**Folding sunshade top (T-top) for centre-console boats**

**Who and why**
- Owners of small open boats want shade at the wheel, but must still get under garage doors and low bridges.
- Sold as a kit that the owner fits. We supply a zipped canvas cover.

**Goals**
- Shade at least 1.5 m long and 1.15 m wide.
- Headroom of 1.8 m or more behind the console.
- Folds no higher than console windscreens, 1.4 m above the deck, within 2.1 m of level deck ahead of the legs. Two people, one hand key.
- One kit for consoles 600 to 1200 mm wide at the deck.
- Grab handles for gloved hands: at most 40 mm thick, 50 mm of room behind.

**Limits**
- 35 kg without canvas.
- Cartons up to 1.5 x 1.0 m.
- Salt spray, sun, vibration on the trailer.

**Loads, without lasting bend**
- 600 N of lift on the roof, towed upright at 72 km/h with the cover on.
- 700 N horizontal pull, any direction, at the middle of a handle.
- 400 N down at the middle of the roof's aft edge.

**Must fit**
- Reinforced deck strips beside the console, 900 x 100 mm each.
- M6 countersunk deck screws, ISO 10642.
- Console sides that take fixings 700 to 900 mm above the deck.
- Cover cut in one piece from cloth 1.5 m wide. It wraps halfway round the roof's rim and needs 30 mm more on each side for the zip.

**Business**
- 500 a year.
- Works cost up to €900; tooling up to €10,000.
- Made by a tube-bending and welding shop with two skilled welders.

---

## What the loads ask of the legs

The worst case is the sideways pull on a handle. The middle of the handle is about 1.47 m above the deck, so 700 N x 1.46 m gives about 1020 Nm at the feet. If the two legs on that side take it all in equal shares, each sees 510 Nm. Welded 6061 yields at about 105 MPa.

- 42 x 3 mm tube (section modulus 3350 mm³): 152 MPa, fails.
- 42 x 5 mm tube (4820 mm³): 106 MPa, at the limit before the roof and the console fixings help.

The lower legs therefore get 5 mm walls, and the upper tubes 3 mm.

The roof is a lever too. Its aft edge lies 864 mm behind the middle crossbar. The brief asks for 400 N there, but sooner or later someone will hang on it. At 900 N each side tube sees 389 Nm: 116 MPa with a 3 mm wall, 81 MPa with 5 mm. The side tubes also get 5 mm.

## Getting under a 1.4 m limit

| Choice | Taken | Rejected, and why |
|---|---|---|
| Lowering the roof | Top tips forward about a waist hinge | Telescoping legs: 0.7 m of travel needs straight, parallel tubes, and lands the roof on a 1.4 m windscreen |
| Waist joint | Half-lapped solid bars | Tube sockets: the top must be lifted out by the full overlap before it can swing |
| Console widths | Side frames slide along crossbars | Fixed frames: seven widths in 100 mm steps, about 70 of each a year |
| Roof | Three bolted sections | One piece: 1.74 m long, too big for the carton |
| Metal | Aluminium 6061-T6 | Stainless 42 x 1.5 mm: 29 kg of tube before any fittings |

The frame is seven welded sections: two lower sides, two upper sides and three roof parts. The largest outlines are 1328 mm long and 815 mm wide.

## A lap that is also a hinge

Each tongue is a 42 mm bar with about half its section milled away, so two tongues continue the tube's outline. The front lap is 140 mm long with three M12 bolts 48 mm apart; the rear lap is 60 mm with one.

To fold, the owner removes the outer two front bolts and the rear bolt on each side, six in all, with one 10 mm key. The bolts face outboard: the console's side may be only 16.5 mm from the tube, and a bolt that is 32 mm long with its head couldn't come out there. The middle front bolts stay tight. Each clamps a stainless sleeve, and the upper tongue turns on it in a plastic bush, so nothing turns on a thread.

The front tongue tips are rounded to 69 mm about the hinge. Square corners would reach 72 mm and strike the shoulders at 70 mm. The rear upper tongue rests on its lower shoulder, which stops the top when it is raised.

The lock bolts come out at every fold, so they run in renewable stainless wire inserts, with 12 mm engaged.

## One roof width, many consoles

Four clamps grip the front and middle crossbars through rubber. The liner is 2.5 mm thick at its crown and is squeezed to 2 mm. Two liners give 1 mm of squeeze, which one turn of the M6 cap screws releases.

The cloth sets the roof's width. With rim axes 1286 mm apart, the cover needs 1286 + 2 x 66 + 2 x 30 = 1478 mm. A 1200 mm console would need rim axes 1372 mm apart and 1564 mm of cloth. I keep the one-piece cover for now; the widest consoles stay a miss until the buyer has chosen.

## Pieces, materials and processes

Tooling of €10,000 rules out casting. Feet, plugs, clamp halves and six kinds of tongue are ten dies, €20,000 even at €2,000 each. The cost aim also favours one tube diameter for everything but the handles.

| Family | Material | Process | What it asks of the shape |
|---|---|---|---|
| Legs, upper tubes, bows | 6061-T6 tube, 42 mm | Bent; radii over 8 diameters rolled | True arcs, straights for the bender's clamp |
| Handles | 6061-T6 tube, 34 x 2 mm | Bent soft, aged, coped | One plane |
| Rails, rungs, crossbars | 6061-T6 tube, 42 x 3 mm | Sawn, coped | Blunt cope tips |
| Roof side tubes | 6061-T6 tube, 42 x 5 mm | Sawn, vented | Straight |
| Tongues | 6061-T6 bar | Turned, milled | Spigot, weld bevel |
| Plugs | 6061-T6 bar | Turned | Recess and thread in one chucking |
| Clamp halves | 6061-T6 | Turned, milled | Open half bore |
| Feet, badges | 6061-T6 | Milled | Access from two sides |
| Hinge sleeves | 316 stainless | Turned | Seat and journal in one chucking |
| Clamp liners | EPDM | Moulded | Parts at the split |

The sections are TIG welded in jigs and anodised whole. Every tube is open at both ends through 6 mm holes, or through the foot, so that the baths flush out and spray drains.

Bought: A4-70 socket bolts, spring washers, wire inserts, flanged bushes and blind rivets.

## Order on the boat

1. In the shop: weld, anodise, then fit inserts, bushes and badges.
2. Stand the lower sides beside the console, screw their feet down and add the upper ones: hinge sleeves and bolts first, then lock bolts.
3. Bolt the clamp bases on and lay in the lower liners.
4. Join the front and middle roof sections and lay them in the clamps.
5. Add upper liners and caps, centre the roof, tighten.
6. Bolt on the rear roof section.

## Check against the brief

| Target | Verdict |
|---|---|
| Shade 1.5 x 1.15 m | Met: 1.74 x 1.33 m |
| Headroom 1.8 m | Met: 2.03 m behind the rear feet |
| Folded 1.4 m high, 2.1 m ahead | Met: 1.26 m and 1.89 m, with the nose on a level deck |
| Two people, one key | Missed for safe folding, which needs the dampers and the latch; the rest is to be tested. The top weighs 21 kg and pulls with up to 215 Nm. The key works from outboard, clear of the console |
| Consoles 600 to 1200 mm | Missed at the top: 1114 mm between the feet, 1147 mm between the tubes |
| Handle 40 mm, room 50 mm | Met: 34 mm, about 70 mm or more along the grip |
| 35 kg | To be checked: 31 kg as modelled, with 22 kg of tube and about 9 kg of fittings. That leaves about 4 kg for the dampers, the latch, the console standoffs, the deck screws and any strengthening of the roof or legs, whose weight is still to be worked out |
| Carton | Met: 1328 x 815 mm in 1500 x 1000 mm |
| Salt, sun, vibration | Missed on the trailer with the top folded, which needs the latch; the rest is to be tested |
| 600 N lift | Met by calculation: 82 MPa, of the 105 at which welded 6061 yields, in the middle crossbar, even with all of it at the aft edge and the side frames at their narrowest |
| 700 N on a handle | To be tested: the legs are at the limit without help, and the rear one takes more than half, so alone it would yield. The waist laps need the roof and the far side to share the load: I estimate 41 Nm and 80 MPa there with that help, but alone each lap would see about 190 Nm and yield. Before release the shares of the rear leg, the laps and the deck screws have to be worked out; where they are too high, the leg needs a thicker wall, the lap a stronger section and the foot a wider screw pattern |
| 400 N on the aft edge | Met by calculation for bending: 55 of 105 MPa in the same crossbar; whether the roof laps slip is still to be calculated |
| Deck strips | Met: 815 x 75 mm over the feet, on 900 x 100 mm |
| Deck screws | Met: four countersunk holes a foot |
| Console fixings | Met in height: rails 777 to 796 mm up; the standoffs to the console are added when the frame is installed |
| Cloth | Met: 1478 of 1500 mm |
| €900, €10,000 | Not costed; one main tube size, no casting dies and one kit for most widths serve them. Works cost and the price of jigs, bending tools and the liner mould must be added up before release |
| 500 a year, two welders | Not shown: 46 welded joints a frame make 23,000 a year, and the hours for them have to be worked out |

Weak spots, all still open:
- No stay, damper or folded latch, so safe folding is missed. A dropped top releases about 300 J, and it must not be trailered folded. A damper on each side must let a released top sink slowly, and a latch must hold it folded, on the trailer too; their sizes, weight and cost have to be worked out.
- The roof bolts are only 46 mm apart. If a lap slips, I estimate that the tail drops 3 to 5 mm before the bolts bear. Whether their clamping force prevents that at 400 N is still to be calculated; if not, they must sit further apart.
- An adult hanging on a rear corner brings a roof tongue to yield. With the frames at their narrowest, 900 N at the middle of the edge takes the middle crossbar to about 123 MPa. The roof is not for climbing. Even so, 900 N at one corner may bend it but must not break it. If one side takes it all, the side tube sees 778 Nm: 113 MPa once it has yielded right through, while welded 6061 breaks at about 165 MPa. A load test with the frames at their narrowest must confirm this for the laps and welds before release, and whatever cracks must be strengthened.
- One bolt and a round boss hold each clamp, so its aim is set by hand; a trial fitting must show that owners manage it.
- The liners reach their 20% squeeze only at the crown. Their grip on the crossbars needs a sum too, as the far side's help with a handle pull goes through it.

To the buyer: the model that follows doesn't yet have the dampers and the latch, and the roof's corner hasn't had its load test. Both hold up its release, because people could be hurt. Is 1114 mm enough as the widest console, or may the cover have a seam, so that the roof can be wider?

design.py (build123d, millimetres) builds the pieces and their assembly, and ends with product, the parts list, where each made piece names the folder of its shop programs. Its other words: bodies: what moves as one, the first standing still; joins: how the copies of a body hold; joints: a tree, each at 0 in the pose drawn; after: joints that move first; holds_by: the pair that keeps a setting, or hand, or load; stops: copies that meet at the end of a range; order: each copy with the way it comes from, and how far; show: about six seconds of the product at work; stands: false if it is held, hung or bolted down; mounted: what a wall, door or bench holds; set: formed after fitting; comes_out: pulls right out; carries: the load of its use; yearly: how many are made in a year; spec: the ratings, loads, sizes and flows of such a product.

FILE: design.py
"""Folding T-top frame for a centre-console boat. The bow is toward -x, port is -y."""
from math import asin, atan2, cos, degrees, inf, radians, sin, sqrt

from build123d import *

# The canvas, the console standoffs and the deck screws go on when the frame is installed

# Tube
TUBE_D, HANDLE_D = 42, 34
TUBE_WALL, LEG_WALL, HANDLE_WALL = 3, 5, 2  # the lower legs, which carry the sway, and the roof's side tubes, which carry the tail, are thick
TUBE_R = TUBE_D / 2
COPE_EASE = 0.1  # a cope is cut deeper by this, so that it also fits a bowed tube
COPE_TIP = 6  # the blunt tips of a cope end this far from the other tube's axis
VENT_D = 6  # every tube is open at both ends, so that the anodising baths are flushed out and spray drains
SPIGOT, SPIGOT_PLAY = 20, 0.6  # length in the tube, and play in a raw bore next to a bend
COPE_VENT, END_VENT = 40, SPIGOT + 3.5  # from the axis of the tube that is met, and from a plugged end
ROOT_FACE = 0.5  # what the weld bevel leaves of a shoulder under the wall; the bead that fills the bevel is left out
CHAMFER = 0.8

# Side frames. A bend table has a row for each bend: feed, turn about the tube, angle, radius.
# Radii over 8 diameters are rolled to a template. Between two bends lies a short straight for the bender's clamp
TRACK, FOOT_SPAN = 845, 665
LOWER_FRONT = [(435, 0, 3, 7000), (27, 0, 0, 0)]
UPPER_FRONT = [(25, 0, 12, 4100), (92, 0, 0, 0)]
LOWER_REAR = [(195, 0, -16.5, 1950), (65, 0, 3.5, 200), (20, 0, 0, 0)]
UPPER_REAR = [(20, 0, 7.5, 900), (65, 0, 24.5, 1740), (78, 0, 0, 0)]
HANDLE = [(30, 0, -67, 120), (220, 0, 12, 600), (52, 0, -12, 150), (52, 0, -51, 150), (25, 0, 0, 0)]
RAIL_AT = (764, 793)  # along the front and the rear tube
LOWER_RUNG_AT, UPPER_RUNG_AT = (714, 745), (824, 858)
HANDLE_AT, HANDLE_ANGLE = (111, 851), 74  # both ends, along the upper rear tube

# Feet
FOOT_L, FOOT_W, FOOT_T, FOOT_R, FOOT_CHAMFER = 150, 75, 12.7, 20, 2
DECK_PITCH, DECK_HOLE, DECK_SINK = (104, 36), 6.6, 13.5  # for ISO 10642 M6 deck screws, pattern
SUMP_D, SUMP_H = 8, 10  # under the leg; it drains through the edge, above the bedding

# Half-lap joints
LONG_LAP, SHORT_LAP, ROOF_LAP = 140, 60, 110
LONG_HOLES, SHORT_HOLES, ROOF_HOLES = (-48, 0, 48), (0,), (-23, 23)
SHOULDER, COLLAR = 10, 22
RING_R, RING_H = 2, 1.2  # the round groove that sets off a collar
TIP_GAP, LEAD_IN = 1, 2  # the lead-in steers two tongues past each other when they meet end on
COLLARS_BELOW, COLLARS_ABOVE = 2, 1  # on the tongues of the rear joint
FLAT = 1  # the flats lie off the axis, which gives the blind threads more depth
LEG_BOLT, ROOF_BOLT = 20, 25  # lengths; their tips end within the full thread of a form E tap
INSERT_D, INSERT_L, INSERT_SUNK = 14.3, 12, 0.5  # DIN 8140 M12 wire insert in each leg thread, fitted after anodising
M12 = dict(d=12, pitch=1.75, tap=INSERT_D, core=12.5, clear=13, recess=20, floor=5, tapped=17, drilled=19.7)  # ISO 4762, depths
M10 = dict(d=10, pitch=1.5, tap=10, core=8.5, clear=11, recess=17, floor=10, tapped=18.2, drilled=20.5)  # ISO 4762, depths
ROOF_CLEAR = 10.2  # close on the bolts, so that they set the line of the tail
WASHER_D, WASHER_BORE, WASHER_T = 18, 12.2, 2.5  # DIN 7980 M12

# Hinge: its bolt stays tight and clamps a sleeve to the lower tongue; the upper tongue turns on that sleeve in a plastic bush
BUSH_BORE, BUSH_D, BUSH_L, FLANGE_D, FLANGE_T = 18, 20, 6, 22, 1
SLEEVE_D, END_PLAY = BUSH_BORE - 0.1, 0.2  # with the lock bolts out, nothing presses the flats together
SLEEVE_L, SLEEVE_REACH = M12["floor"] + WASHER_T, M12["floor"] + FLANGE_T + END_PLAY  # in all, and under its flange
HINGE_RECESS = FLANGE_D + 1

# Ball clamps
BALL_D, CLAMP_W, CLAMP_BORE, SPLIT = 80, 52, 46, 1
SEAT = 34  # from the ball's centre to the plug
BOSS_D, BOSS_H = 25.6, 9
PLUG_RIM, RECESS_D, RECESS_H = 16, 26, 10
MOUNT_FLOOR, MOUNT_BOLT = 33.5, 30  # the M10 head lies below the liner
CAP_PITCH, CAP_SCREW = 58, 25
CAP_SLACK, CAP_UNSCREW = 2 * 360, 14 * 360  # two turns free the liners
M6 = dict(d=6, pitch=1, core=5, clear=6.6, recess=10.5, floor=12, tapped=15, drilled=18)  # ISO 4762, depths
LINER_T = 2.5  # free, at the crown; the crossbar squeezes it to 2
LINER_BORE = 43  # off centre and wider than the crossbar: a liner grips at its crown only, and lets go as the cap lifts
LINER_DROP = (LINER_BORE - CLAMP_BORE) / 2 + LINER_T
GROOVES, GROOVE_PITCH, GROOVE_W, GROOVE_D = 3, 14, 5, 44.2  # room for the squeezed rubber
LIP_D, LIP_T = 49, 1.5  # the lips keep the liner in a clamp that is slid along

# Roof
ROOF_W, SIDE_TUBE, REAR_BAR_AT = 1286, 320, 428
DROOP, DROOP_R, NOSE_R = 16, 300, 400
DROOP_RUN, NOSE_RUN = 40, 25  # straight, behind and ahead of the front crossbar
TAIL_RUN, TAIL_R = 284, 290

# Badge
BADGE_L, BADGE_W, BADGE_T, BADGE_R, BADGE_WEB = 138, 38, 9, 12, 3
RIVET_PITCH, RIVET_HOLE = 120, 3.3
BLIND_RIVET_D = 3.2  # body diameter
BLIND_RIVET_GRIP = 6.15  # badge and the rung's curved wall
BLIND_RIVET_HEAD = 6.7  # head diameter
BLIND_RIVET_RIM = 0.45  # thickness of the head's rim, over the sheet
BLIND_RIVET_CROWN = 1.3  # height of the head over the sheet
BLIND_RIVET_SINK = 0.0  # depth of the 120 degree countersink, 0 for a dome head
BLIND_RIVET_BULB = 4.6  # diameter of the set blind end
BLIND_RIVET_MANDREL = 2  # mandrel diameter

# Folding
FOLD = 143  # until the front bow lies on the deck
UNSCREW = 19 * 360  # to fold, the six lock bolts come out

UP = (Align.CENTER, Align.CENTER, Align.MIN)
DOWN = (Align.CENTER, Align.CENTER, Align.MAX)


def along(table, distance=inf):
    """The place at that distance along a bent tube (its end if left out): z is the heading, and bends go toward x."""
    place = Location()
    for feed, turn, angle, radius in table:
        place *= Pos(0, 0, min(feed, distance))
        distance -= feed
        if distance <= 0:
            break
        if angle:
            arc = radians(abs(angle)) * radius
            centre = Pos(radius if angle > 0 else -radius, 0, 0)
            place *= Rot(0, 0, turn) * centre * Rot(0, angle * min(distance / arc, 1), 0) * centre.inverse()
            distance = max(distance - arc, 0)
    return place


def length(table):
    return sum(feed + radians(abs(angle)) * radius for feed, _, angle, radius in table)


def span(front, rear):
    """The middle between two places in a side frame, with x toward the second."""
    way = rear.position - front.position
    return Pos(front.position + way / 2) * Rot(0, -degrees(atan2(way.Z, way.X)), 0)


# Places in a side frame
FRONT_LEG, REAR_LEG = Pos(0, 0, FOOT_T), Pos(FOOT_SPAN, 0, FOOT_T)
HINGE = FRONT_LEG * along(LOWER_FRONT) * Pos(0, 0, SHOULDER + LONG_LAP / 2)
LOCK = REAR_LEG * along(LOWER_REAR) * Pos(0, 0, COLLARS_BELOW * COLLAR + SHOULDER + SHORT_LAP / 2)
FRONT_TUBE = HINGE * Pos(0, 0, LONG_LAP / 2 + SHOULDER)
REAR_TUBE = LOCK * Pos(0, 0, SHORT_LAP / 2 + SHOULDER + COLLARS_ABOVE * COLLAR)
BALLS = [tube * along(table) * Pos(0, 0, PLUG_RIM + SEAT) for tube, table in ((FRONT_TUBE, UPPER_FRONT), (REAR_TUBE, UPPER_REAR))]
RAIL = (FRONT_LEG * along(LOWER_FRONT, RAIL_AT[0]), REAR_LEG * along(LOWER_REAR, RAIL_AT[1]))
LOWER_RUNG, UPPER_RUNG = [(FRONT_TUBE * along(UPPER_FRONT, a), REAR_TUBE * along(UPPER_REAR, b)) for a, b in (LOWER_RUNG_AT, UPPER_RUNG_AT)]
GRIP = along(UPPER_REAR, HANDLE_AT[0]) * Rot(0, HANDLE_ANGLE, 0)
SIDES = [Pos(0, side * TRACK / 2, 0) for side in (-1, 1)]

# The roof's origin is the middle crossbar; it rises aft so that the front crossbar, on the droop, lies in its clamps.
BAR_PITCH = (BALLS[1].position - BALLS[0].position).length
BAR_DROP = DROOP_R * (1 - cos(radians(DROOP))) + DROOP_RUN * sin(radians(DROOP))
ROOF = span(*BALLS) * Pos(BAR_PITCH / 2, 0, 0) * Rot(0, degrees(asin(BAR_DROP / BAR_PITCH)), 0)
FRONT_BAR = Pos(-sqrt(BAR_PITCH**2 - BAR_DROP**2), 0, -BAR_DROP) * Rot(0, -DROOP, 0)
LAP_AT = SIDE_TUBE / 2 + SHOULDER + ROOF_LAP / 2
BOW_AT = LAP_AT + ROOF_LAP / 2 + SHOULDER
BOW_RUN = -FRONT_BAR.position.X - DROOP_RUN * cos(radians(DROOP)) - DROOP_R * sin(radians(DROOP)) - BOW_AT
FRONT_BOW = [(BOW_RUN, 0, DROOP, DROOP_R), (DROOP_RUN + NOSE_RUN, -90, 90, NOSE_R), (ROOF_W - 2 * NOSE_R, 0, 90, NOSE_R),
             (NOSE_RUN + DROOP_RUN, 90, DROOP, DROOP_R), (BOW_RUN, 0, 0, 0)]
REAR_BOW = [(TAIL_RUN, 0, 90, TAIL_R), (ROOF_W - 2 * TAIL_R, 0, 90, TAIL_R), (TAIL_RUN, 0, 0, 0)]

# In a lap's place the tapped tongue lies toward -z, and the bolts come from +y: outboard on the legs, clear of the console, and on the roof.
HINGES, LOCKS = [[SIDES[0] * lap * Rot(0, 0, 180), SIDES[1] * lap] for lap in (HINGE, LOCK)]
ROOF_LAPS = [ROOF * Plane((end * LAP_AT, side * ROOF_W / 2, 0), (0, 0, side * end), (-end, 0, 0)).location for end in (-1, 1) for side in (-1, 1)]
HINGE_HOLES = [lap * Pos(0, FLAT, 0) * Rot(-90, 0, 0) for lap in HINGES]
LOCK_HOLES = [laps[i] * Pos(0, FLAT, z) * Rot(-90, 0, 0) for i in (0, 1) for laps, holes in ((HINGES, LONG_HOLES[::2]), (LOCKS, SHORT_HOLES)) for z in holes]
ROOF_SEATS = [lap * Pos(0, FLAT + M10["floor"], z) * Rot(-90, 0, 0) for lap in ROOF_LAPS for z in ROOF_HOLES]
CAP_SEATS = [side * ball * Pos(end * CAP_PITCH / 2, 0, M6["floor"]) for side in SIDES for ball in BALLS for end in (-1, 1)]

# Cutter axes (z) in each coped tube's own coordinates
RAIL_COPES, LOWER_RUNG_COPES, UPPER_RUNG_COPES = [[span(*ends).inverse() * end * Pos(way * COPE_EASE, 0, 0) for end, way in zip(ends, (1, -1))]
                                                  for ends in (RAIL, LOWER_RUNG, UPPER_RUNG)]
CROSSBAR_COPES = [Pos(end * ROOF_W / 2, 0, 0) * Rot(90, 0, 0) for end in (-1, 1)]
HANDLE_COPES = [GRIP.inverse() * along(UPPER_REAR, at) * Pos(COPE_EASE, 0, 0) for at in HANDLE_AT]


def vent(table, distance, turn=0):
    """A hole through the wall of a bent tube, toward z of this place."""
    return along(table, distance) * Rot(0, 0, turn) * Rot(0, 90, 0)


def end_vents(table, turn=0):
    return [vent(table, distance, turn) for distance in (END_VENT, length(table) - END_VENT)]


# Vents face aft on the uprights, and down on all other tubes; a lower leg's second opening is the drain in its foot
LOWER_FRONT_VENTS, LOWER_REAR_VENTS = end_vents(LOWER_FRONT)[1:], end_vents(LOWER_REAR)[1:]
UPPER_FRONT_VENTS, UPPER_REAR_VENTS = end_vents(UPPER_FRONT), end_vents(UPPER_REAR)
HANDLE_VENTS = [vent(HANDLE, COPE_VENT), vent(HANDLE, length(HANDLE) - COPE_VENT, 180)]
FRONT_BOW_VENTS = [*end_vents(FRONT_BOW), vent(FRONT_BOW, length(FRONT_BOW) / 2, 90 + DROOP)]
REAR_BOW_VENTS = [*end_vents(REAR_BOW, -90), vent(REAR_BOW, length(REAR_BOW) / 2, -90)]
SIDE_TUBE_VENTS = [Pos(0, 0, end * (SIDE_TUBE / 2 - END_VENT)) * Rot(0, 90, 0) for end in (-1, 1)]
FOOT_DRAIN = Pos(0, 0, FOOT_T / 2) * Rot(-90, 0, 0)


def strut_length(copes):
    return 2 * (copes[1].position.X - COPE_TIP)


def strut_vents(copes):
    return [Pos(end * (copes[1].position.X - COPE_VENT), 0, 0) * Rot(180, 0, 0) for end in (-1, 1)]


def spigot_sizes(wall):
    """The diameter that goes into a tube of this wall, and the bevel that lets the weld reach its root."""
    return TUBE_D - 2 * wall - SPIGOT_PLAY, wall - ROOT_FACE


def rivet_holes(side):
    return [Pos(end * RIVET_PITCH / 2, 0, 0) * Rot(-side * 90, 0, 0) for end in (-1, 1)]


def bent_tube(table, vents, d=TUBE_D, wall=TUBE_WALL, copes=()):
    with BuildPart() as tube:
        with BuildLine() as path:
            run = 0
            for feed, _, angle, radius in table:
                arc = radians(abs(angle)) * radius
                if feed:
                    Line(along(table, run).position, along(table, run + feed).position)
                if angle:
                    ThreePointArc(*(along(table, run + feed + part * arc).position for part in (0, 0.5, 1)))
                run += feed + arc
        with BuildSketch():
            Circle(d / 2)
            Circle(d / 2 - wall, mode=Mode.SUBTRACT)
        sweep(path=path.wire())
        for cope in copes:
            with Locations(cope):
                Cylinder(TUBE_R, 3 * d, mode=Mode.SUBTRACT)
        with Locations(*vents):
            Cylinder(VENT_D / 2, d, align=UP, mode=Mode.SUBTRACT)
    return tube.part


def strut(copes, holes=()):
    """A straight tube along x, coped at both ends."""
    with BuildPart() as tube:
        with BuildSketch(Plane.YZ):
            Circle(TUBE_R)
            Circle(TUBE_R - TUBE_WALL, mode=Mode.SUBTRACT)
        extrude(amount=strut_length(copes) / 2, both=True)
        with Locations(*copes):
            Cylinder(TUBE_R, 2 * TUBE_D, mode=Mode.SUBTRACT)
        with Locations(*strut_vents(copes)):
            Cylinder(VENT_D / 2, TUBE_D, align=UP, mode=Mode.SUBTRACT)
        for hole in holes:
            with Locations(hole):
                Cylinder(RIVET_HOLE / 2, TUBE_D, align=UP, mode=Mode.SUBTRACT)
    return tube.part


def make_lower_front_leg():
    return bent_tube(LOWER_FRONT, LOWER_FRONT_VENTS, wall=LEG_WALL)


def make_lower_rear_leg():
    return bent_tube(LOWER_REAR, LOWER_REAR_VENTS, wall=LEG_WALL)


def make_upper_front_tube():
    return bent_tube(UPPER_FRONT, UPPER_FRONT_VENTS)


def make_upper_rear_tube():
    return bent_tube(UPPER_REAR, UPPER_REAR_VENTS)


def make_handle():
    return bent_tube(HANDLE, HANDLE_VENTS, HANDLE_D, HANDLE_WALL, HANDLE_COPES)


def make_front_bow():
    return bent_tube(FRONT_BOW, FRONT_BOW_VENTS)


def make_rear_bow():
    return bent_tube(REAR_BOW, REAR_BOW_VENTS)


def make_rail():
    return strut(RAIL_COPES)


def make_lower_rung():
    return strut(LOWER_RUNG_COPES)


def make_port_rung():
    return strut(UPPER_RUNG_COPES, rivet_holes(-1))


def make_starboard_rung():
    return strut(UPPER_RUNG_COPES, rivet_holes(1))


def make_crossbar():
    return strut(CROSSBAR_COPES)


def make_side_tube():
    with BuildPart() as tube:
        Cylinder(TUBE_R, SIDE_TUBE)
        Hole(TUBE_R - LEG_WALL)
        with Locations(*SIDE_TUBE_VENTS):
            Cylinder(VENT_D / 2, TUBE_D, align=UP, mode=Mode.SUBTRACT)
    return tube.part


def make_foot():
    with BuildPart() as foot:
        with BuildSketch():
            RectangleRounded(FOOT_L, FOOT_W, FOOT_R)
        extrude(amount=FOOT_T)
        chamfer(foot.edges().group_by(Axis.Z)[-1], FOOT_CHAMFER)
        with Locations((0, 0, FOOT_T)):
            Hole(SUMP_D / 2, SUMP_H)
            with GridLocations(*DECK_PITCH, 2, 2):
                CounterSinkHole(DECK_HOLE / 2, DECK_SINK / 2, counter_sink_angle=90)
        with Locations(FOOT_DRAIN):
            Cylinder(VENT_D / 2, FOOT_W, align=UP, mode=Mode.SUBTRACT)
    return foot.part


# Each tongue: lap, holes, bolt, the wall of its tube, its collars, the gap at its tip, and whether it is the tapped half
LONG_TAPPED = dict(lap=LONG_LAP, holes=LONG_HOLES, bolt=M12, wall=LEG_WALL, collars=0, gap=TIP_GAP, tapped=True)
LONG_BORED = dict(LONG_TAPPED, wall=TUBE_WALL, tapped=False)
SHORT_TAPPED = dict(LONG_TAPPED, lap=SHORT_LAP, holes=SHORT_HOLES, collars=COLLARS_BELOW)
SHORT_BORED = dict(SHORT_TAPPED, wall=TUBE_WALL, collars=COLLARS_ABOVE, gap=0, tapped=False)  # its tip is the stop of the fold
ROOF_TAPPED = dict(lap=ROOF_LAP, holes=ROOF_HOLES, bolt=dict(M10, clear=ROOF_CLEAR), wall=TUBE_WALL, collars=0, gap=TIP_GAP, tapped=True)
ROOF_BORED = dict(ROOF_TAPPED, wall=LEG_WALL, tapped=False)


def tongue(lap, holes, bolt, wall, collars, gap, tapped):
    """Half of a lap joint. The origin is the lap's middle, the spigot points to -z, and the bolts come from +y."""
    root, tip = -lap / 2 - SHOULDER - collars * COLLAR, lap / 2 - gap
    spigot, bevel = spigot_sizes(wall)
    with BuildPart() as half:
        with Locations((0, 0, root)):
            Cylinder(TUBE_R, tip - root, align=UP)
            chamfer(half.edges().sort_by(Axis.Z)[0], bevel)
            Cylinder(spigot / 2, SPIGOT, align=DOWN)
            chamfer(half.edges().sort_by(Axis.Z)[0], CHAMFER)
        for collar in range(1, collars + 1):
            with Locations((0, 0, root + collar * COLLAR)):
                Torus(TUBE_R - RING_H + RING_R, RING_R, mode=Mode.SUBTRACT)
        with Locations((0, FLAT, -lap / 2)):
            Box(2 * TUBE_D, TUBE_D, lap + 1, align=(Align.CENTER, Align.MIN if tapped else Align.MAX, Align.MIN), mode=Mode.SUBTRACT)
        if lap == LONG_LAP:  # the tip is crowned about the hinge, so that it swings past the shoulder
            with BuildSketch(Plane.YZ):
                Rectangle(TUBE_D, lap, align=(Align.MIN, Align.MIN))
                Circle(tip, mode=Mode.SUBTRACT)
            revolve(axis=Axis.Z, mode=Mode.SUBTRACT)
        else:
            chamfer(half.edges().filter_by(Axis.X).sort_by(Axis.Z)[-1], LEAD_IN)
        with Locations(*(Pos(0, FLAT, z) * Rot(-90, 0, 0) for z in holes)):
            if tapped:
                Cylinder(bolt["tap"] / 2, bolt["tapped"], align=DOWN, mode=Mode.SUBTRACT)
                Cylinder(bolt["core"] / 2, bolt["drilled"], align=DOWN, mode=Mode.SUBTRACT)
            else:
                Cylinder(bolt["clear"] / 2, TUBE_R, align=UP, mode=Mode.SUBTRACT)
                with Locations((0, 0, bolt["floor"])):
                    Cylinder(bolt["recess"] / 2, TUBE_R, align=UP, mode=Mode.SUBTRACT)
    return half.part


def make_long_lower_tongue():
    return tongue(**LONG_TAPPED)


def make_long_upper_tongue():
    with BuildPart() as half:
        add(tongue(**LONG_BORED))
        with Locations(Pos(0, FLAT + M12["floor"], 0) * Rot(-90, 0, 0)):
            Hole(BUSH_D / 2)
            Cylinder(HINGE_RECESS / 2, TUBE_R, align=UP, mode=Mode.SUBTRACT)
    return half.part


def make_short_lower_tongue():
    return tongue(**SHORT_TAPPED)


def make_short_upper_tongue():
    return tongue(**SHORT_BORED)


def make_bow_tongue():
    return tongue(**ROOF_TAPPED)


def make_side_tongue():
    return tongue(**ROOF_BORED)


def make_hinge_sleeve():
    with BuildPart() as sleeve:
        Cylinder(SLEEVE_D / 2, SLEEVE_L, align=UP)
        with Locations((0, 0, SLEEVE_REACH)):
            Cylinder(FLANGE_D / 2, SLEEVE_L - SLEEVE_REACH, align=UP)
        Hole(WASHER_BORE / 2)
    return sleeve.part


def make_plug():
    spigot, bevel = spigot_sizes(TUBE_WALL)
    with BuildPart() as plug:
        Cylinder(TUBE_R, PLUG_RIM, align=DOWN)
        chamfer(plug.edges().sort_by(Axis.Z)[0], bevel)
        Cylinder(spigot / 2, PLUG_RIM + SPIGOT, align=DOWN)
        chamfer(plug.edges().sort_by(Axis.Z)[0], CHAMFER)
        CounterBoreHole(M10["d"] / 2, RECESS_D / 2, RECESS_H)
    return plug.part


def make_clamp_base():
    with BuildPart() as base:
        Sphere(BALL_D / 2, rotation=(0, 0, 90))
        with Locations((0, 0, -SPLIT / 2)):
            Box(2 * BALL_D, CLAMP_W, SEAT - SPLIT / 2, align=DOWN, mode=Mode.INTERSECT)
        with Locations((0, 0, -SEAT)):
            Cylinder(BOSS_D / 2, BOSS_H, align=DOWN)
        Cylinder(CLAMP_BORE / 2, BALL_D, rotation=(90, 0, 0), mode=Mode.SUBTRACT)
        CounterBoreHole(M10["clear"] / 2, M10["recess"] / 2, MOUNT_FLOOR)
        with Locations((0, 0, -SPLIT / 2)), GridLocations(CAP_PITCH, 0, 2, 1):
            CounterBoreHole(M6["core"] / 2, M6["d"] / 2, M6["tapped"], M6["drilled"])
    return base.part

def make_clamp_cap():
    with BuildPart() as cap:
        Sphere(BALL_D / 2, rotation=(90, 0, 0))
        with Locations((0, 0, SPLIT / 2)):
            Box(2 * BALL_D, CLAMP_W, BALL_D, align=UP, mode=Mode.INTERSECT)
        Cylinder(CLAMP_BORE / 2, BALL_D, rotation=(90, 0, 0), mode=Mode.SUBTRACT)
        with Locations((0, 0, BALL_D / 2)), GridLocations(CAP_PITCH, 0, 2, 1):
            CounterBoreHole(M6["clear"] / 2, M6["recess"] / 2, BALL_D / 2 - M6["floor"])
    return cap.part


def make_clamp_liner():
    with BuildPart() as liner:
        with BuildSketch():
            Rectangle(LIP_D / 2, CLAMP_W + 2 * LIP_T, align=(Align.MIN, Align.CENTER))
            with GridLocations(0, GROOVE_PITCH, 1, GROOVES):
                Rectangle(GROOVE_D, GROOVE_W, mode=Mode.SUBTRACT)
            with Locations((CLAMP_BORE / 2, 0)):
                Rectangle(LIP_D, CLAMP_W, align=(Align.MIN, Align.CENTER), mode=Mode.SUBTRACT)
        revolve(axis=Axis.Y)
        with Locations((0, 0, -LINER_DROP)):
            Cylinder(LINER_BORE / 2, BALL_D, rotation=(90, 0, 0), mode=Mode.SUBTRACT)
        split(bisect_by=Plane.XY.offset(SPLIT / 2))
    return liner.part

def make_badge():
    with BuildPart() as badge:
        with BuildSketch():
            RectangleRounded(BADGE_L, BADGE_W, BADGE_R)
        extrude(amount=-BADGE_T)
        chamfer(badge.edges().group_by(Axis.Z)[-1], CHAMFER)
        with Locations((0, 0, -BADGE_WEB - TUBE_R)):  # saddle for the rung
            Cylinder(TUBE_R, 2 * BADGE_L, rotation=(0, 90, 0), mode=Mode.SUBTRACT)
        with GridLocations(RIVET_PITCH, 0, 2, 1):
            Hole(RIVET_HOLE / 2)
    return badge.part


def make_socket_bolt(d, length, head, key):
    with BuildPart() as bolt:
        Cylinder(head / 2, d, align=UP)
        chamfer(bolt.edges().sort_by(Axis.Z)[-1], d / 10)
        Cylinder(d / 2, length, align=DOWN)
        with BuildSketch(Plane.XY.offset(d)):
            RegularPolygon(key / 2, 6, major_radius=False)
        extrude(amount=-d / 2, mode=Mode.SUBTRACT)
    return bolt.part


def make_split_washer():
    with BuildPart() as washer:
        Cylinder(WASHER_D / 2, WASHER_T, align=UP)
        Hole(WASHER_BORE / 2)
        with Locations(Pos(WASHER_D / 2, 0, WASHER_T / 2) * Rot(30, 0, 0)):
            Box(WASHER_D / 2, 0.4, 4 * WASHER_T, mode=Mode.SUBTRACT)
    return washer.part


def make_thread_insert():
    with BuildPart() as insert:
        Cylinder(INSERT_D / 2, INSERT_L, align=DOWN)
        Hole(M12["d"] / 2)
    return insert.part


def make_hinge_bush():
    with BuildPart() as bush:
        Cylinder(BUSH_D / 2, BUSH_L - FLANGE_T, align=DOWN)
        Cylinder(FLANGE_D / 2, FLANGE_T, align=UP)
        Hole(BUSH_BORE / 2)
    return bush.part


def make_blind_rivet_body():
    bore, back = BLIND_RIVET_MANDREL / 2, -BLIND_RIVET_GRIP
    with BuildPart() as body:
        with BuildSketch(Plane.XZ):
            with BuildLine():
                Polyline((BLIND_RIVET_HEAD / 2, BLIND_RIVET_RIM), (BLIND_RIVET_HEAD / 2, 0), (BLIND_RIVET_D / 2, -BLIND_RIVET_SINK), (BLIND_RIVET_D / 2, back))
                Spline((BLIND_RIVET_D / 2, back), (BLIND_RIVET_BULB / 2, back - 0.4 * BLIND_RIVET_D), (0.54 * BLIND_RIVET_D, back - BLIND_RIVET_D), tangents=((1, 0), (-0.2, -1)))  # swollen by the mandrel
                Polyline((0.54 * BLIND_RIVET_D, back - BLIND_RIVET_D), (bore, back - BLIND_RIVET_D), (bore, BLIND_RIVET_CROWN))
                ThreePointArc((bore, BLIND_RIVET_CROWN), (0.32 * BLIND_RIVET_HEAD, BLIND_RIVET_RIM + 0.72 * (BLIND_RIVET_CROWN - BLIND_RIVET_RIM)), (BLIND_RIVET_HEAD / 2, BLIND_RIVET_RIM))
            make_face()
        revolve(axis=Axis.Z)
    return body.part


def make_blind_rivet_mandrel():
    top, tail = 0.3 * BLIND_RIVET_CROWN, -BLIND_RIVET_GRIP - BLIND_RIVET_D
    with BuildPart() as mandrel:
        with Locations((0, 0, (top + tail) / 2)):
            Cylinder(BLIND_RIVET_MANDREL / 2, top - tail)  # broken off inside the head
        with Locations((0, 0, tail - 0.2 * BLIND_RIVET_D)):
            Cylinder(0.46 * BLIND_RIVET_D, 0.4 * BLIND_RIVET_D)
        fillet(mandrel.edges().group_by(Axis.Z)[0], 0.25 * BLIND_RIVET_D)
    return mandrel.part


if __name__ == "__main__":
    def copies(piece, places):
        return [place * piece for place in places]

    def both_sides(*places):
        return [side * place for side in SIDES for place in places]

    over = Rot(0, 180, 0)
    balls = both_sides(*BALLS)
    badges = [SIDES[i] * span(*UPPER_RUNG) * Rot(-side * 90, 0, 0) * Pos(0, 0, TUBE_R + BADGE_WEB) for i, side in enumerate((-1, 1))]
    rivets = [badge * Pos(end * RIVET_PITCH / 2, 0, 0) for badge in badges for end in (-1, 1)]
    assembly = Compound(children=[
        *copies(make_foot(), both_sides(Pos(0, 0, 0), Pos(FOOT_SPAN, 0, 0))),  # Foot
        *copies(make_lower_front_leg(), both_sides(FRONT_LEG)),  # Lower front leg
        *copies(make_lower_rear_leg(), both_sides(REAR_LEG)),  # Lower rear leg
        *copies(make_rail(), both_sides(span(*RAIL))),  # Rail
        *copies(make_long_lower_tongue(), HINGES),  # Long lower tongue
        *copies(make_short_lower_tongue(), LOCKS),  # Short lower tongue
        *copies(make_long_upper_tongue(), [lap * over for lap in HINGES]),  # Long upper tongue
        *copies(make_short_upper_tongue(), [lap * over for lap in LOCKS]),  # Short upper tongue
        *copies(make_thread_insert(), [hole * Pos(0, 0, -INSERT_SUNK) for hole in LOCK_HOLES + HINGE_HOLES]),  # Thread insert
        *copies(make_split_washer(), [hole * Pos(0, 0, M12["floor"]) for hole in LOCK_HOLES]),  # Split washer
        *copies(make_socket_bolt(12, LEG_BOLT, 18, 10), [hole * Pos(0, 0, M12["floor"] + WASHER_T) for hole in LOCK_HOLES]),  # Leg bolt
        *copies(make_hinge_bush(), [hole * Pos(0, 0, M12["floor"]) for hole in HINGE_HOLES]),  # Hinge bush
        *copies(make_hinge_sleeve(), HINGE_HOLES),  # Hinge sleeve
        *copies(make_socket_bolt(12, LEG_BOLT, 18, 10), [hole * Pos(0, 0, SLEEVE_L) for hole in HINGE_HOLES]),  # Hinge bolt
        *copies(make_upper_front_tube(), both_sides(FRONT_TUBE)),  # Upper front tube
        *copies(make_upper_rear_tube(), both_sides(REAR_TUBE)),  # Upper rear tube
        *copies(make_lower_rung(), both_sides(span(*LOWER_RUNG))),  # Lower rung
        SIDES[0] * span(*UPPER_RUNG) * make_port_rung(),  # Port rung-1
        SIDES[1] * span(*UPPER_RUNG) * make_starboard_rung(),  # Starboard rung-1
        *copies(make_handle(), both_sides(REAR_TUBE * GRIP)),  # Handle
        *copies(make_badge(), badges),  # Badge
        *copies(make_blind_rivet_body(), rivets),  # Rivet body
        *copies(make_blind_rivet_mandrel(), rivets),  # Rivet mandrel
        *copies(make_plug(), [ball * Pos(0, 0, -SEAT) for ball in balls]),  # Plug
        *copies(make_clamp_base(), balls),  # Clamp base
        *copies(make_socket_bolt(10, MOUNT_BOLT, 16, 8), [ball * Pos(0, 0, -MOUNT_FLOOR) for ball in balls]),  # Mounting bolt
        *copies(make_clamp_liner(), [ball * half for half in (over, Location()) for ball in balls]),  # Clamp liner
        *copies(make_clamp_cap(), balls),  # Clamp cap
        *copies(make_socket_bolt(6, CAP_SCREW, 10, 5), CAP_SEATS),  # Cap screw
        *copies(make_crossbar(), [ROOF * bar * Rot(0, 0, 90) for bar in (FRONT_BAR, Location(), Pos(REAR_BAR_AT, 0, 0))]),  # Crossbar
        ROOF * Plane((-BOW_AT, -ROOF_W / 2, 0), (0, 0, -1), (-1, 0, 0)).location * make_front_bow(),  # Front bow-1
        ROOF * Plane((BOW_AT, -ROOF_W / 2, 0), (0, 1, 0), (1, 0, 0)).location * make_rear_bow(),  # Rear bow-1
        *copies(make_side_tube(), [ROOF * Plane((0, side * ROOF_W / 2, 0), (0, 0, -1), (1, 0, 0)).location for side in (-1, 1)]),  # Side tube
        *copies(make_bow_tongue(), ROOF_LAPS),  # Bow tongue
        *copies(make_side_tongue(), [lap * over for lap in ROOF_LAPS]),  # Side tongue
        *copies(make_socket_bolt(10, ROOF_BOLT, 16, 8), ROOF_SEATS),  # Roof bolt
    ])

ANODISED = ["Lower front leg", "Lower rear leg", "Upper front tube", "Upper rear tube", "Handle", "Rail", "Lower rung", "Port rung", "Starboard rung",
            "Front bow", "Rear bow", "Side tube", "Crossbar", "Foot", "Long lower tongue", "Long upper tongue", "Short lower tongue",
            "Short upper tongue", "Bow tongue", "Side tongue", "Plug", "Clamp base", "Clamp cap", "Badge"]
ALLOY = "aluminium 6061-T6"
RIVET = "blind rivet 3.2 x 10, dome, aluminium, grip 5 to 7"
# All screws are A4-70, and go in with PTFE barrier paste, which keeps brine out of the threads and stops galling
LOCKING = "with locking patch"  # polyamide, DIN 267-28, on the screws that stay in; the lock bolts have their split washers
STAINLESS = {"material": "stainless steel 316", "finish": "stainless steel"}


def heading(place, sign=1):
    return list(sign * Plane(place).z_dir)


def put(*copies, way=None, travel=60):
    return {"put": list(copies), "from": list(way), "travel": travel} if way else {"put": list(copies)}


def numbered(name, *numbers):
    return [f"{name}-{n}" for n in numbers]


def lower_frame(n):
    """Welds and steps of a lower side frame: 1 is port, 2 starboard."""
    front, rear, rail, feet = f"Lower front leg-{n}", f"Lower rear leg-{n}", f"Rail-{n}", numbered("Foot", 2 * n - 1, 2 * n)
    long, short = f"Long lower tongue-{n}", f"Short lower tongue-{n}"
    welds = [(rail, front), (rail, rear), (feet[0], front), (feet[1], rear), (long, front), (short, rear)]
    steps = [put(rail), put(front, way=(-1, 0, 0)), put(rear, way=(1, 0, 0)), put(*feet, way=(0, 0, -1)), put(long, way=heading(HINGE)), put(short, way=heading(LOCK)),
             put(*numbered("Thread insert", 3 * n - 2, 3 * n - 1, 3 * n, 6 + n), way=heading(HINGE_HOLES[n - 1]))]
    return welds, steps


def upper_frame(n):
    front, rear, handle = f"Upper front tube-{n}", f"Upper rear tube-{n}", f"Handle-{n}"
    rungs, plugs = [f"Lower rung-{n}", "Port rung-1" if n == 1 else "Starboard rung-1"], [f"Plug-{2 * n - 1}", f"Plug-{2 * n}"]
    long, short = f"Long upper tongue-{n}", f"Short upper tongue-{n}"
    welds = [*((rung, tube) for rung in rungs for tube in (front, rear)), (handle, rear), (long, front), (short, rear), *zip(plugs, (front, rear))]
    outboard = (0, 2 * n - 3, 0)
    steps = [put(*rungs), put(front, way=(-1, 0, 0)), put(rear, way=(1, 0, 0)), put(handle, way=(1, 0, 0)), put(long, way=heading(HINGE, -1)),
             put(short, way=heading(LOCK, -1)), *(put(plug, way=heading(ball)) for plug, ball in zip(plugs, BALLS)),
             put(f"Badge-{n}", way=outboard), *(put(f"Rivet body-{k}", f"Rivet mandrel-{k}", way=outboard) for k in (2 * n - 1, 2 * n)),
             put(f"Hinge bush-{n}", way=heading(HINGE_HOLES[n - 1]))]
    return welds, steps


AFT, FORE, PORT, STARBOARD = list(Plane(ROOF).x_dir), list(-Plane(ROOF).x_dir), (0, -1, 0), (0, 1, 0)

# The seven welded sections: their TIG seams, and their steps in the jig
SECTIONS = {
    "lower port": lower_frame(1), "lower starboard": lower_frame(2), "upper port": upper_frame(1), "upper starboard": upper_frame(2),
    # The front bow's arms are sprung apart as the crossbar is pushed along them into place
    "front roof": ([(copy, "Front bow-1") for copy in ("Crossbar-1", "Bow tongue-1", "Bow tongue-2")],
                   [put("Front bow-1"), {"put": ["Crossbar-1"], "along": "Front bow-1"}, put(*numbered("Bow tongue", 1, 2), way=AFT)]),
    "middle roof": ([(copy, f"Side tube-{n}") for n in (1, 2) for copy in ("Crossbar-2", *numbered("Side tongue", n, n + 2))],
                    [put("Crossbar-2"), put("Side tube-1", way=PORT), put("Side tube-2", way=STARBOARD),
                     put(*numbered("Side tongue", 1, 2), way=FORE), put(*numbered("Side tongue", 3, 4), way=AFT)]),
    "rear roof": ([(copy, "Rear bow-1") for copy in ("Crossbar-3", "Bow tongue-3", "Bow tongue-4")],
                  [put("Rear bow-1"), put("Crossbar-3", way=FORE, travel=200), put(*numbered("Bow tongue", 3, 4), way=FORE)]),
}
RELEASED = {f"lock bolt {n}": UNSCREW for n in range(1, 7)}
TOP, ROOF_COPIES = [[copy for name, (_, steps) in SECTIONS.items() if word in name for step in steps for copy in step["put"]] for word in ("upper", "roof")]
TOP += [f"{name}-{n + 1}" for name, count in (("Clamp base", 4), ("Mounting bolt", 4), ("Clamp liner", 8), ("Clamp cap", 4)) for n in range(count)]
ROOF_COPIES += numbered("Roof bolt", *range(1, 9))
CLAMP_TRAVEL = (ROOF_W - TUBE_D - TRACK - CLAMP_W) / 2 - LIP_T  # outward, until a liner meets the roof's side

product = {
    "name": "Folding T-top frame for a centre-console boat",
    "yearly": 500,
    "pieces": {
        **{name: {"folder": name.lower().replace(" ", "_"), "material": ALLOY, "finish": "anodised aluminium"} for name in ANODISED},
        "Clamp liner": {"folder": "clamp_liner", "material": "rubber EPDM", "finish": "black rubber"},
        "Hinge sleeve": {"folder": "hinge_sleeve", **STAINLESS},
        "Hinge bush": {"bought": f"flanged plain bush {BUSH_BORE} x {BUSH_D} x {BUSH_L}, flange {FLANGE_D}, plastic",
                       "material": "filled pa6 with solid lubricant", "finish": "dark grey plastic", "grams": 0.6},
        "Thread insert": {"bought": f"wire thread insert M12 x {INSERT_L}, DIN 8140 A, dry-film coated", "grams": 2.2, **STAINLESS,
                          "threads": [{"male": male, "d": d, "pitch": M12["pitch"], "from": [0, 0, 0], "to": [0, 0, -INSERT_L]} for male, d in ((True, INSERT_D), (False, M12["d"]))]},
        "Leg bolt": {"bought": f"ISO4762 M12x{LEG_BOLT}", **STAINLESS},
        "Hinge bolt": {"bought": f"ISO4762 M12x{LEG_BOLT} {LOCKING}", **STAINLESS},
        "Roof bolt": {"bought": f"ISO4762 M10x{ROOF_BOLT} {LOCKING}", **STAINLESS},
        "Mounting bolt": {"bought": f"ISO4762 M10x{MOUNT_BOLT} {LOCKING}", **STAINLESS},
        "Cap screw": {"bought": f"ISO4762 M6x{CAP_SCREW} {LOCKING}", **STAINLESS},
        "Split washer": {"bought": "spring lock washer M12, DIN 7980, square section, 12.2 x 18 x 2.5", "grams": 2.3, **STAINLESS},
        "Rivet body": {"bought": RIVET, "material": "aluminium AlMg3.5", "finish": "aluminium", "grams": 0.2, "set": True},
        "Rivet mandrel": {"bought": RIVET, "grams": 0.3, **STAINLESS},
    },
    "bodies": {"frame": numbered("Foot", 1, 2, 3, 4), "top": TOP, "roof": ROOF_COPIES,
               **{f"bolt {n}": [f"Leg bolt-{n}", f"Split washer-{n}"] for n in range(1, 7)},
               **{f"bolt {n + 6}": [f"Hinge bolt-{n}"] for n in (1, 2)},
               **{f"screw {n}": [f"Cap screw-{n}"] for n in range(1, 9)}},
    "joins": [*([*seam, "weld"] for welds, _ in SECTIONS.values() for seam in welds),
              *([f"Hinge bush-{n}", f"Long upper tongue-{n}", "press"] for n in (1, 2)),
              # A blind rivet's mandrel swells its end inside the rung and stays caught there
              *([f"Rivet body-{n}", "Port rung-1" if n < 3 else "Starboard rung-1", "stake"] for n in (1, 2, 3, 4)),
              *([f"Rivet mandrel-{n}", f"Rivet body-{n}", "crimp"] for n in (1, 2, 3, 4))],
    "joints": [
        *({"name": name, "type": "screw", "on": "frame", "moves": f"bolt {n}", "at": list(hole.position), "axis": heading(hole), "pitch": M12["pitch"],
           "range": [0, UNSCREW], "comes_out": True} for n, (name, hole) in enumerate(zip([*RELEASED, "hinge bolt 1", "hinge bolt 2"], LOCK_HOLES + HINGE_HOLES), 1)),
        # There is no stay: the top is lowered and raised by hand. Upright, its weight keeps it on the rear shoulders.
        {"name": "fold", "type": "hinge", "on": "frame", "moves": "top", "at": list(HINGE.position), "axis": PORT, "range": [0, FOLD],
         "after": RELEASED, "holds_by": "hand"},
        *({"name": f"cap screw {n}", "type": "screw", "on": "top", "moves": f"screw {n}", "at": list(seat.position), "axis": heading(seat),
           "pitch": M6["pitch"], "range": [0, CAP_UNSCREW], "comes_out": True} for n, seat in enumerate(CAP_SEATS, 1)),
        {"name": "width", "type": "slide", "on": "top", "moves": "roof", "at": list(ROOF.position), "axis": STARBOARD, "range": [-CLAMP_TRAVEL, CLAMP_TRAVEL],
         "after": {f"cap screw {n}": CAP_SLACK for n in range(1, 9)}, "holds_by": ["Clamp liner-2", "Crossbar-2"]},
    ],
    "stops": [{"joint": "fold", "at": 0, "between": ["Short upper tongue-1", "Short lower tongue-1"]},
              {"joint": "width", "at": CLAMP_TRAVEL, "between": ["Clamp liner-2", "Side tube-1"]},
              {"joint": "width", "at": -CLAMP_TRAVEL, "between": ["Clamp liner-4", "Side tube-2"]}],
    "order": [
        *({"group": name, "steps": steps} for name, (_, steps) in SECTIONS.items()),
        put("@lower port"), put("@lower starboard", way=STARBOARD),
        put("@upper port", way=PORT), put("@upper starboard", way=STARBOARD),
        *(put(f"{name}-{n}", way=way) for n, way in ((1, PORT), (2, STARBOARD)) for name in ("Hinge sleeve", "Hinge bolt")),
        *(put(*numbered(name, *numbers), way=way) for numbers, way in (((1, 2, 3), PORT), ((4, 5, 6), STARBOARD)) for name in ("Split washer", "Leg bolt")),
        *(put(*numbered(name, n, n + 2), way=heading(BALLS[n - 1])) for n in (1, 2) for name in ("Clamp base", "Mounting bolt", "Clamp liner")),
        {"group": "forward roof", "steps": [put("@middle roof"), put("@front roof", way=FORE, travel=150),
                                            put(*numbered("Roof bolt", 1, 2), way=PORT), put(*numbered("Roof bolt", 3, 4), way=STARBOARD)]},
        put("@forward roof", way=heading(BALLS[0])),
        *(put(*copies, way=heading(BALLS[n - 1])) for n in (1, 2) for copies in (
            numbered("Clamp liner", n + 4, n + 6), numbered("Clamp cap", n, n + 2), numbered("Cap screw", 2 * n - 1, 2 * n, 2 * n + 3, 2 * n + 4))),
        put("@rear roof", way=AFT, travel=150),
        put(*numbered("Roof bolt", 5, 6), way=PORT), put(*numbered("Roof bolt", 7, 8), way=STARBOARD),
    ],
    "show": [{"move": RELEASED, "seconds": 1}, {"move": {"fold": 100}, "seconds": 2},
             {"move": {"fold": 0}, "seconds": 2}, {"move": dict.fromkeys(RELEASED, 0), "seconds": 1}],
    "stands": False,
    "mounted": numbered("Foot", 1, 2, 3, 4),
    # The canvas lifts the roof's rim at 72 km/h; a standing person hauls on a handle; a hand pulls the tail down
    "carries": [{"on": ["Front bow-1", "Rear bow-1", "Side tube-1", "Side tube-2"], "newtons": 600, "way": [0, 0, 1]},
                *({"on": ["Handle-1"], "newtons": 700, "way": way} for way in ((1, 0, 0), PORT))],
    "spec": {"size": [None, None, 2108],
             "loads": [{"on": "Rear bow-1", "newtons": 400, "way": [0, 0, -1], "at": list((ROOF * Pos(BOW_AT + TAIL_RUN + TAIL_R, 0, TUBE_R)).position)}]},
}
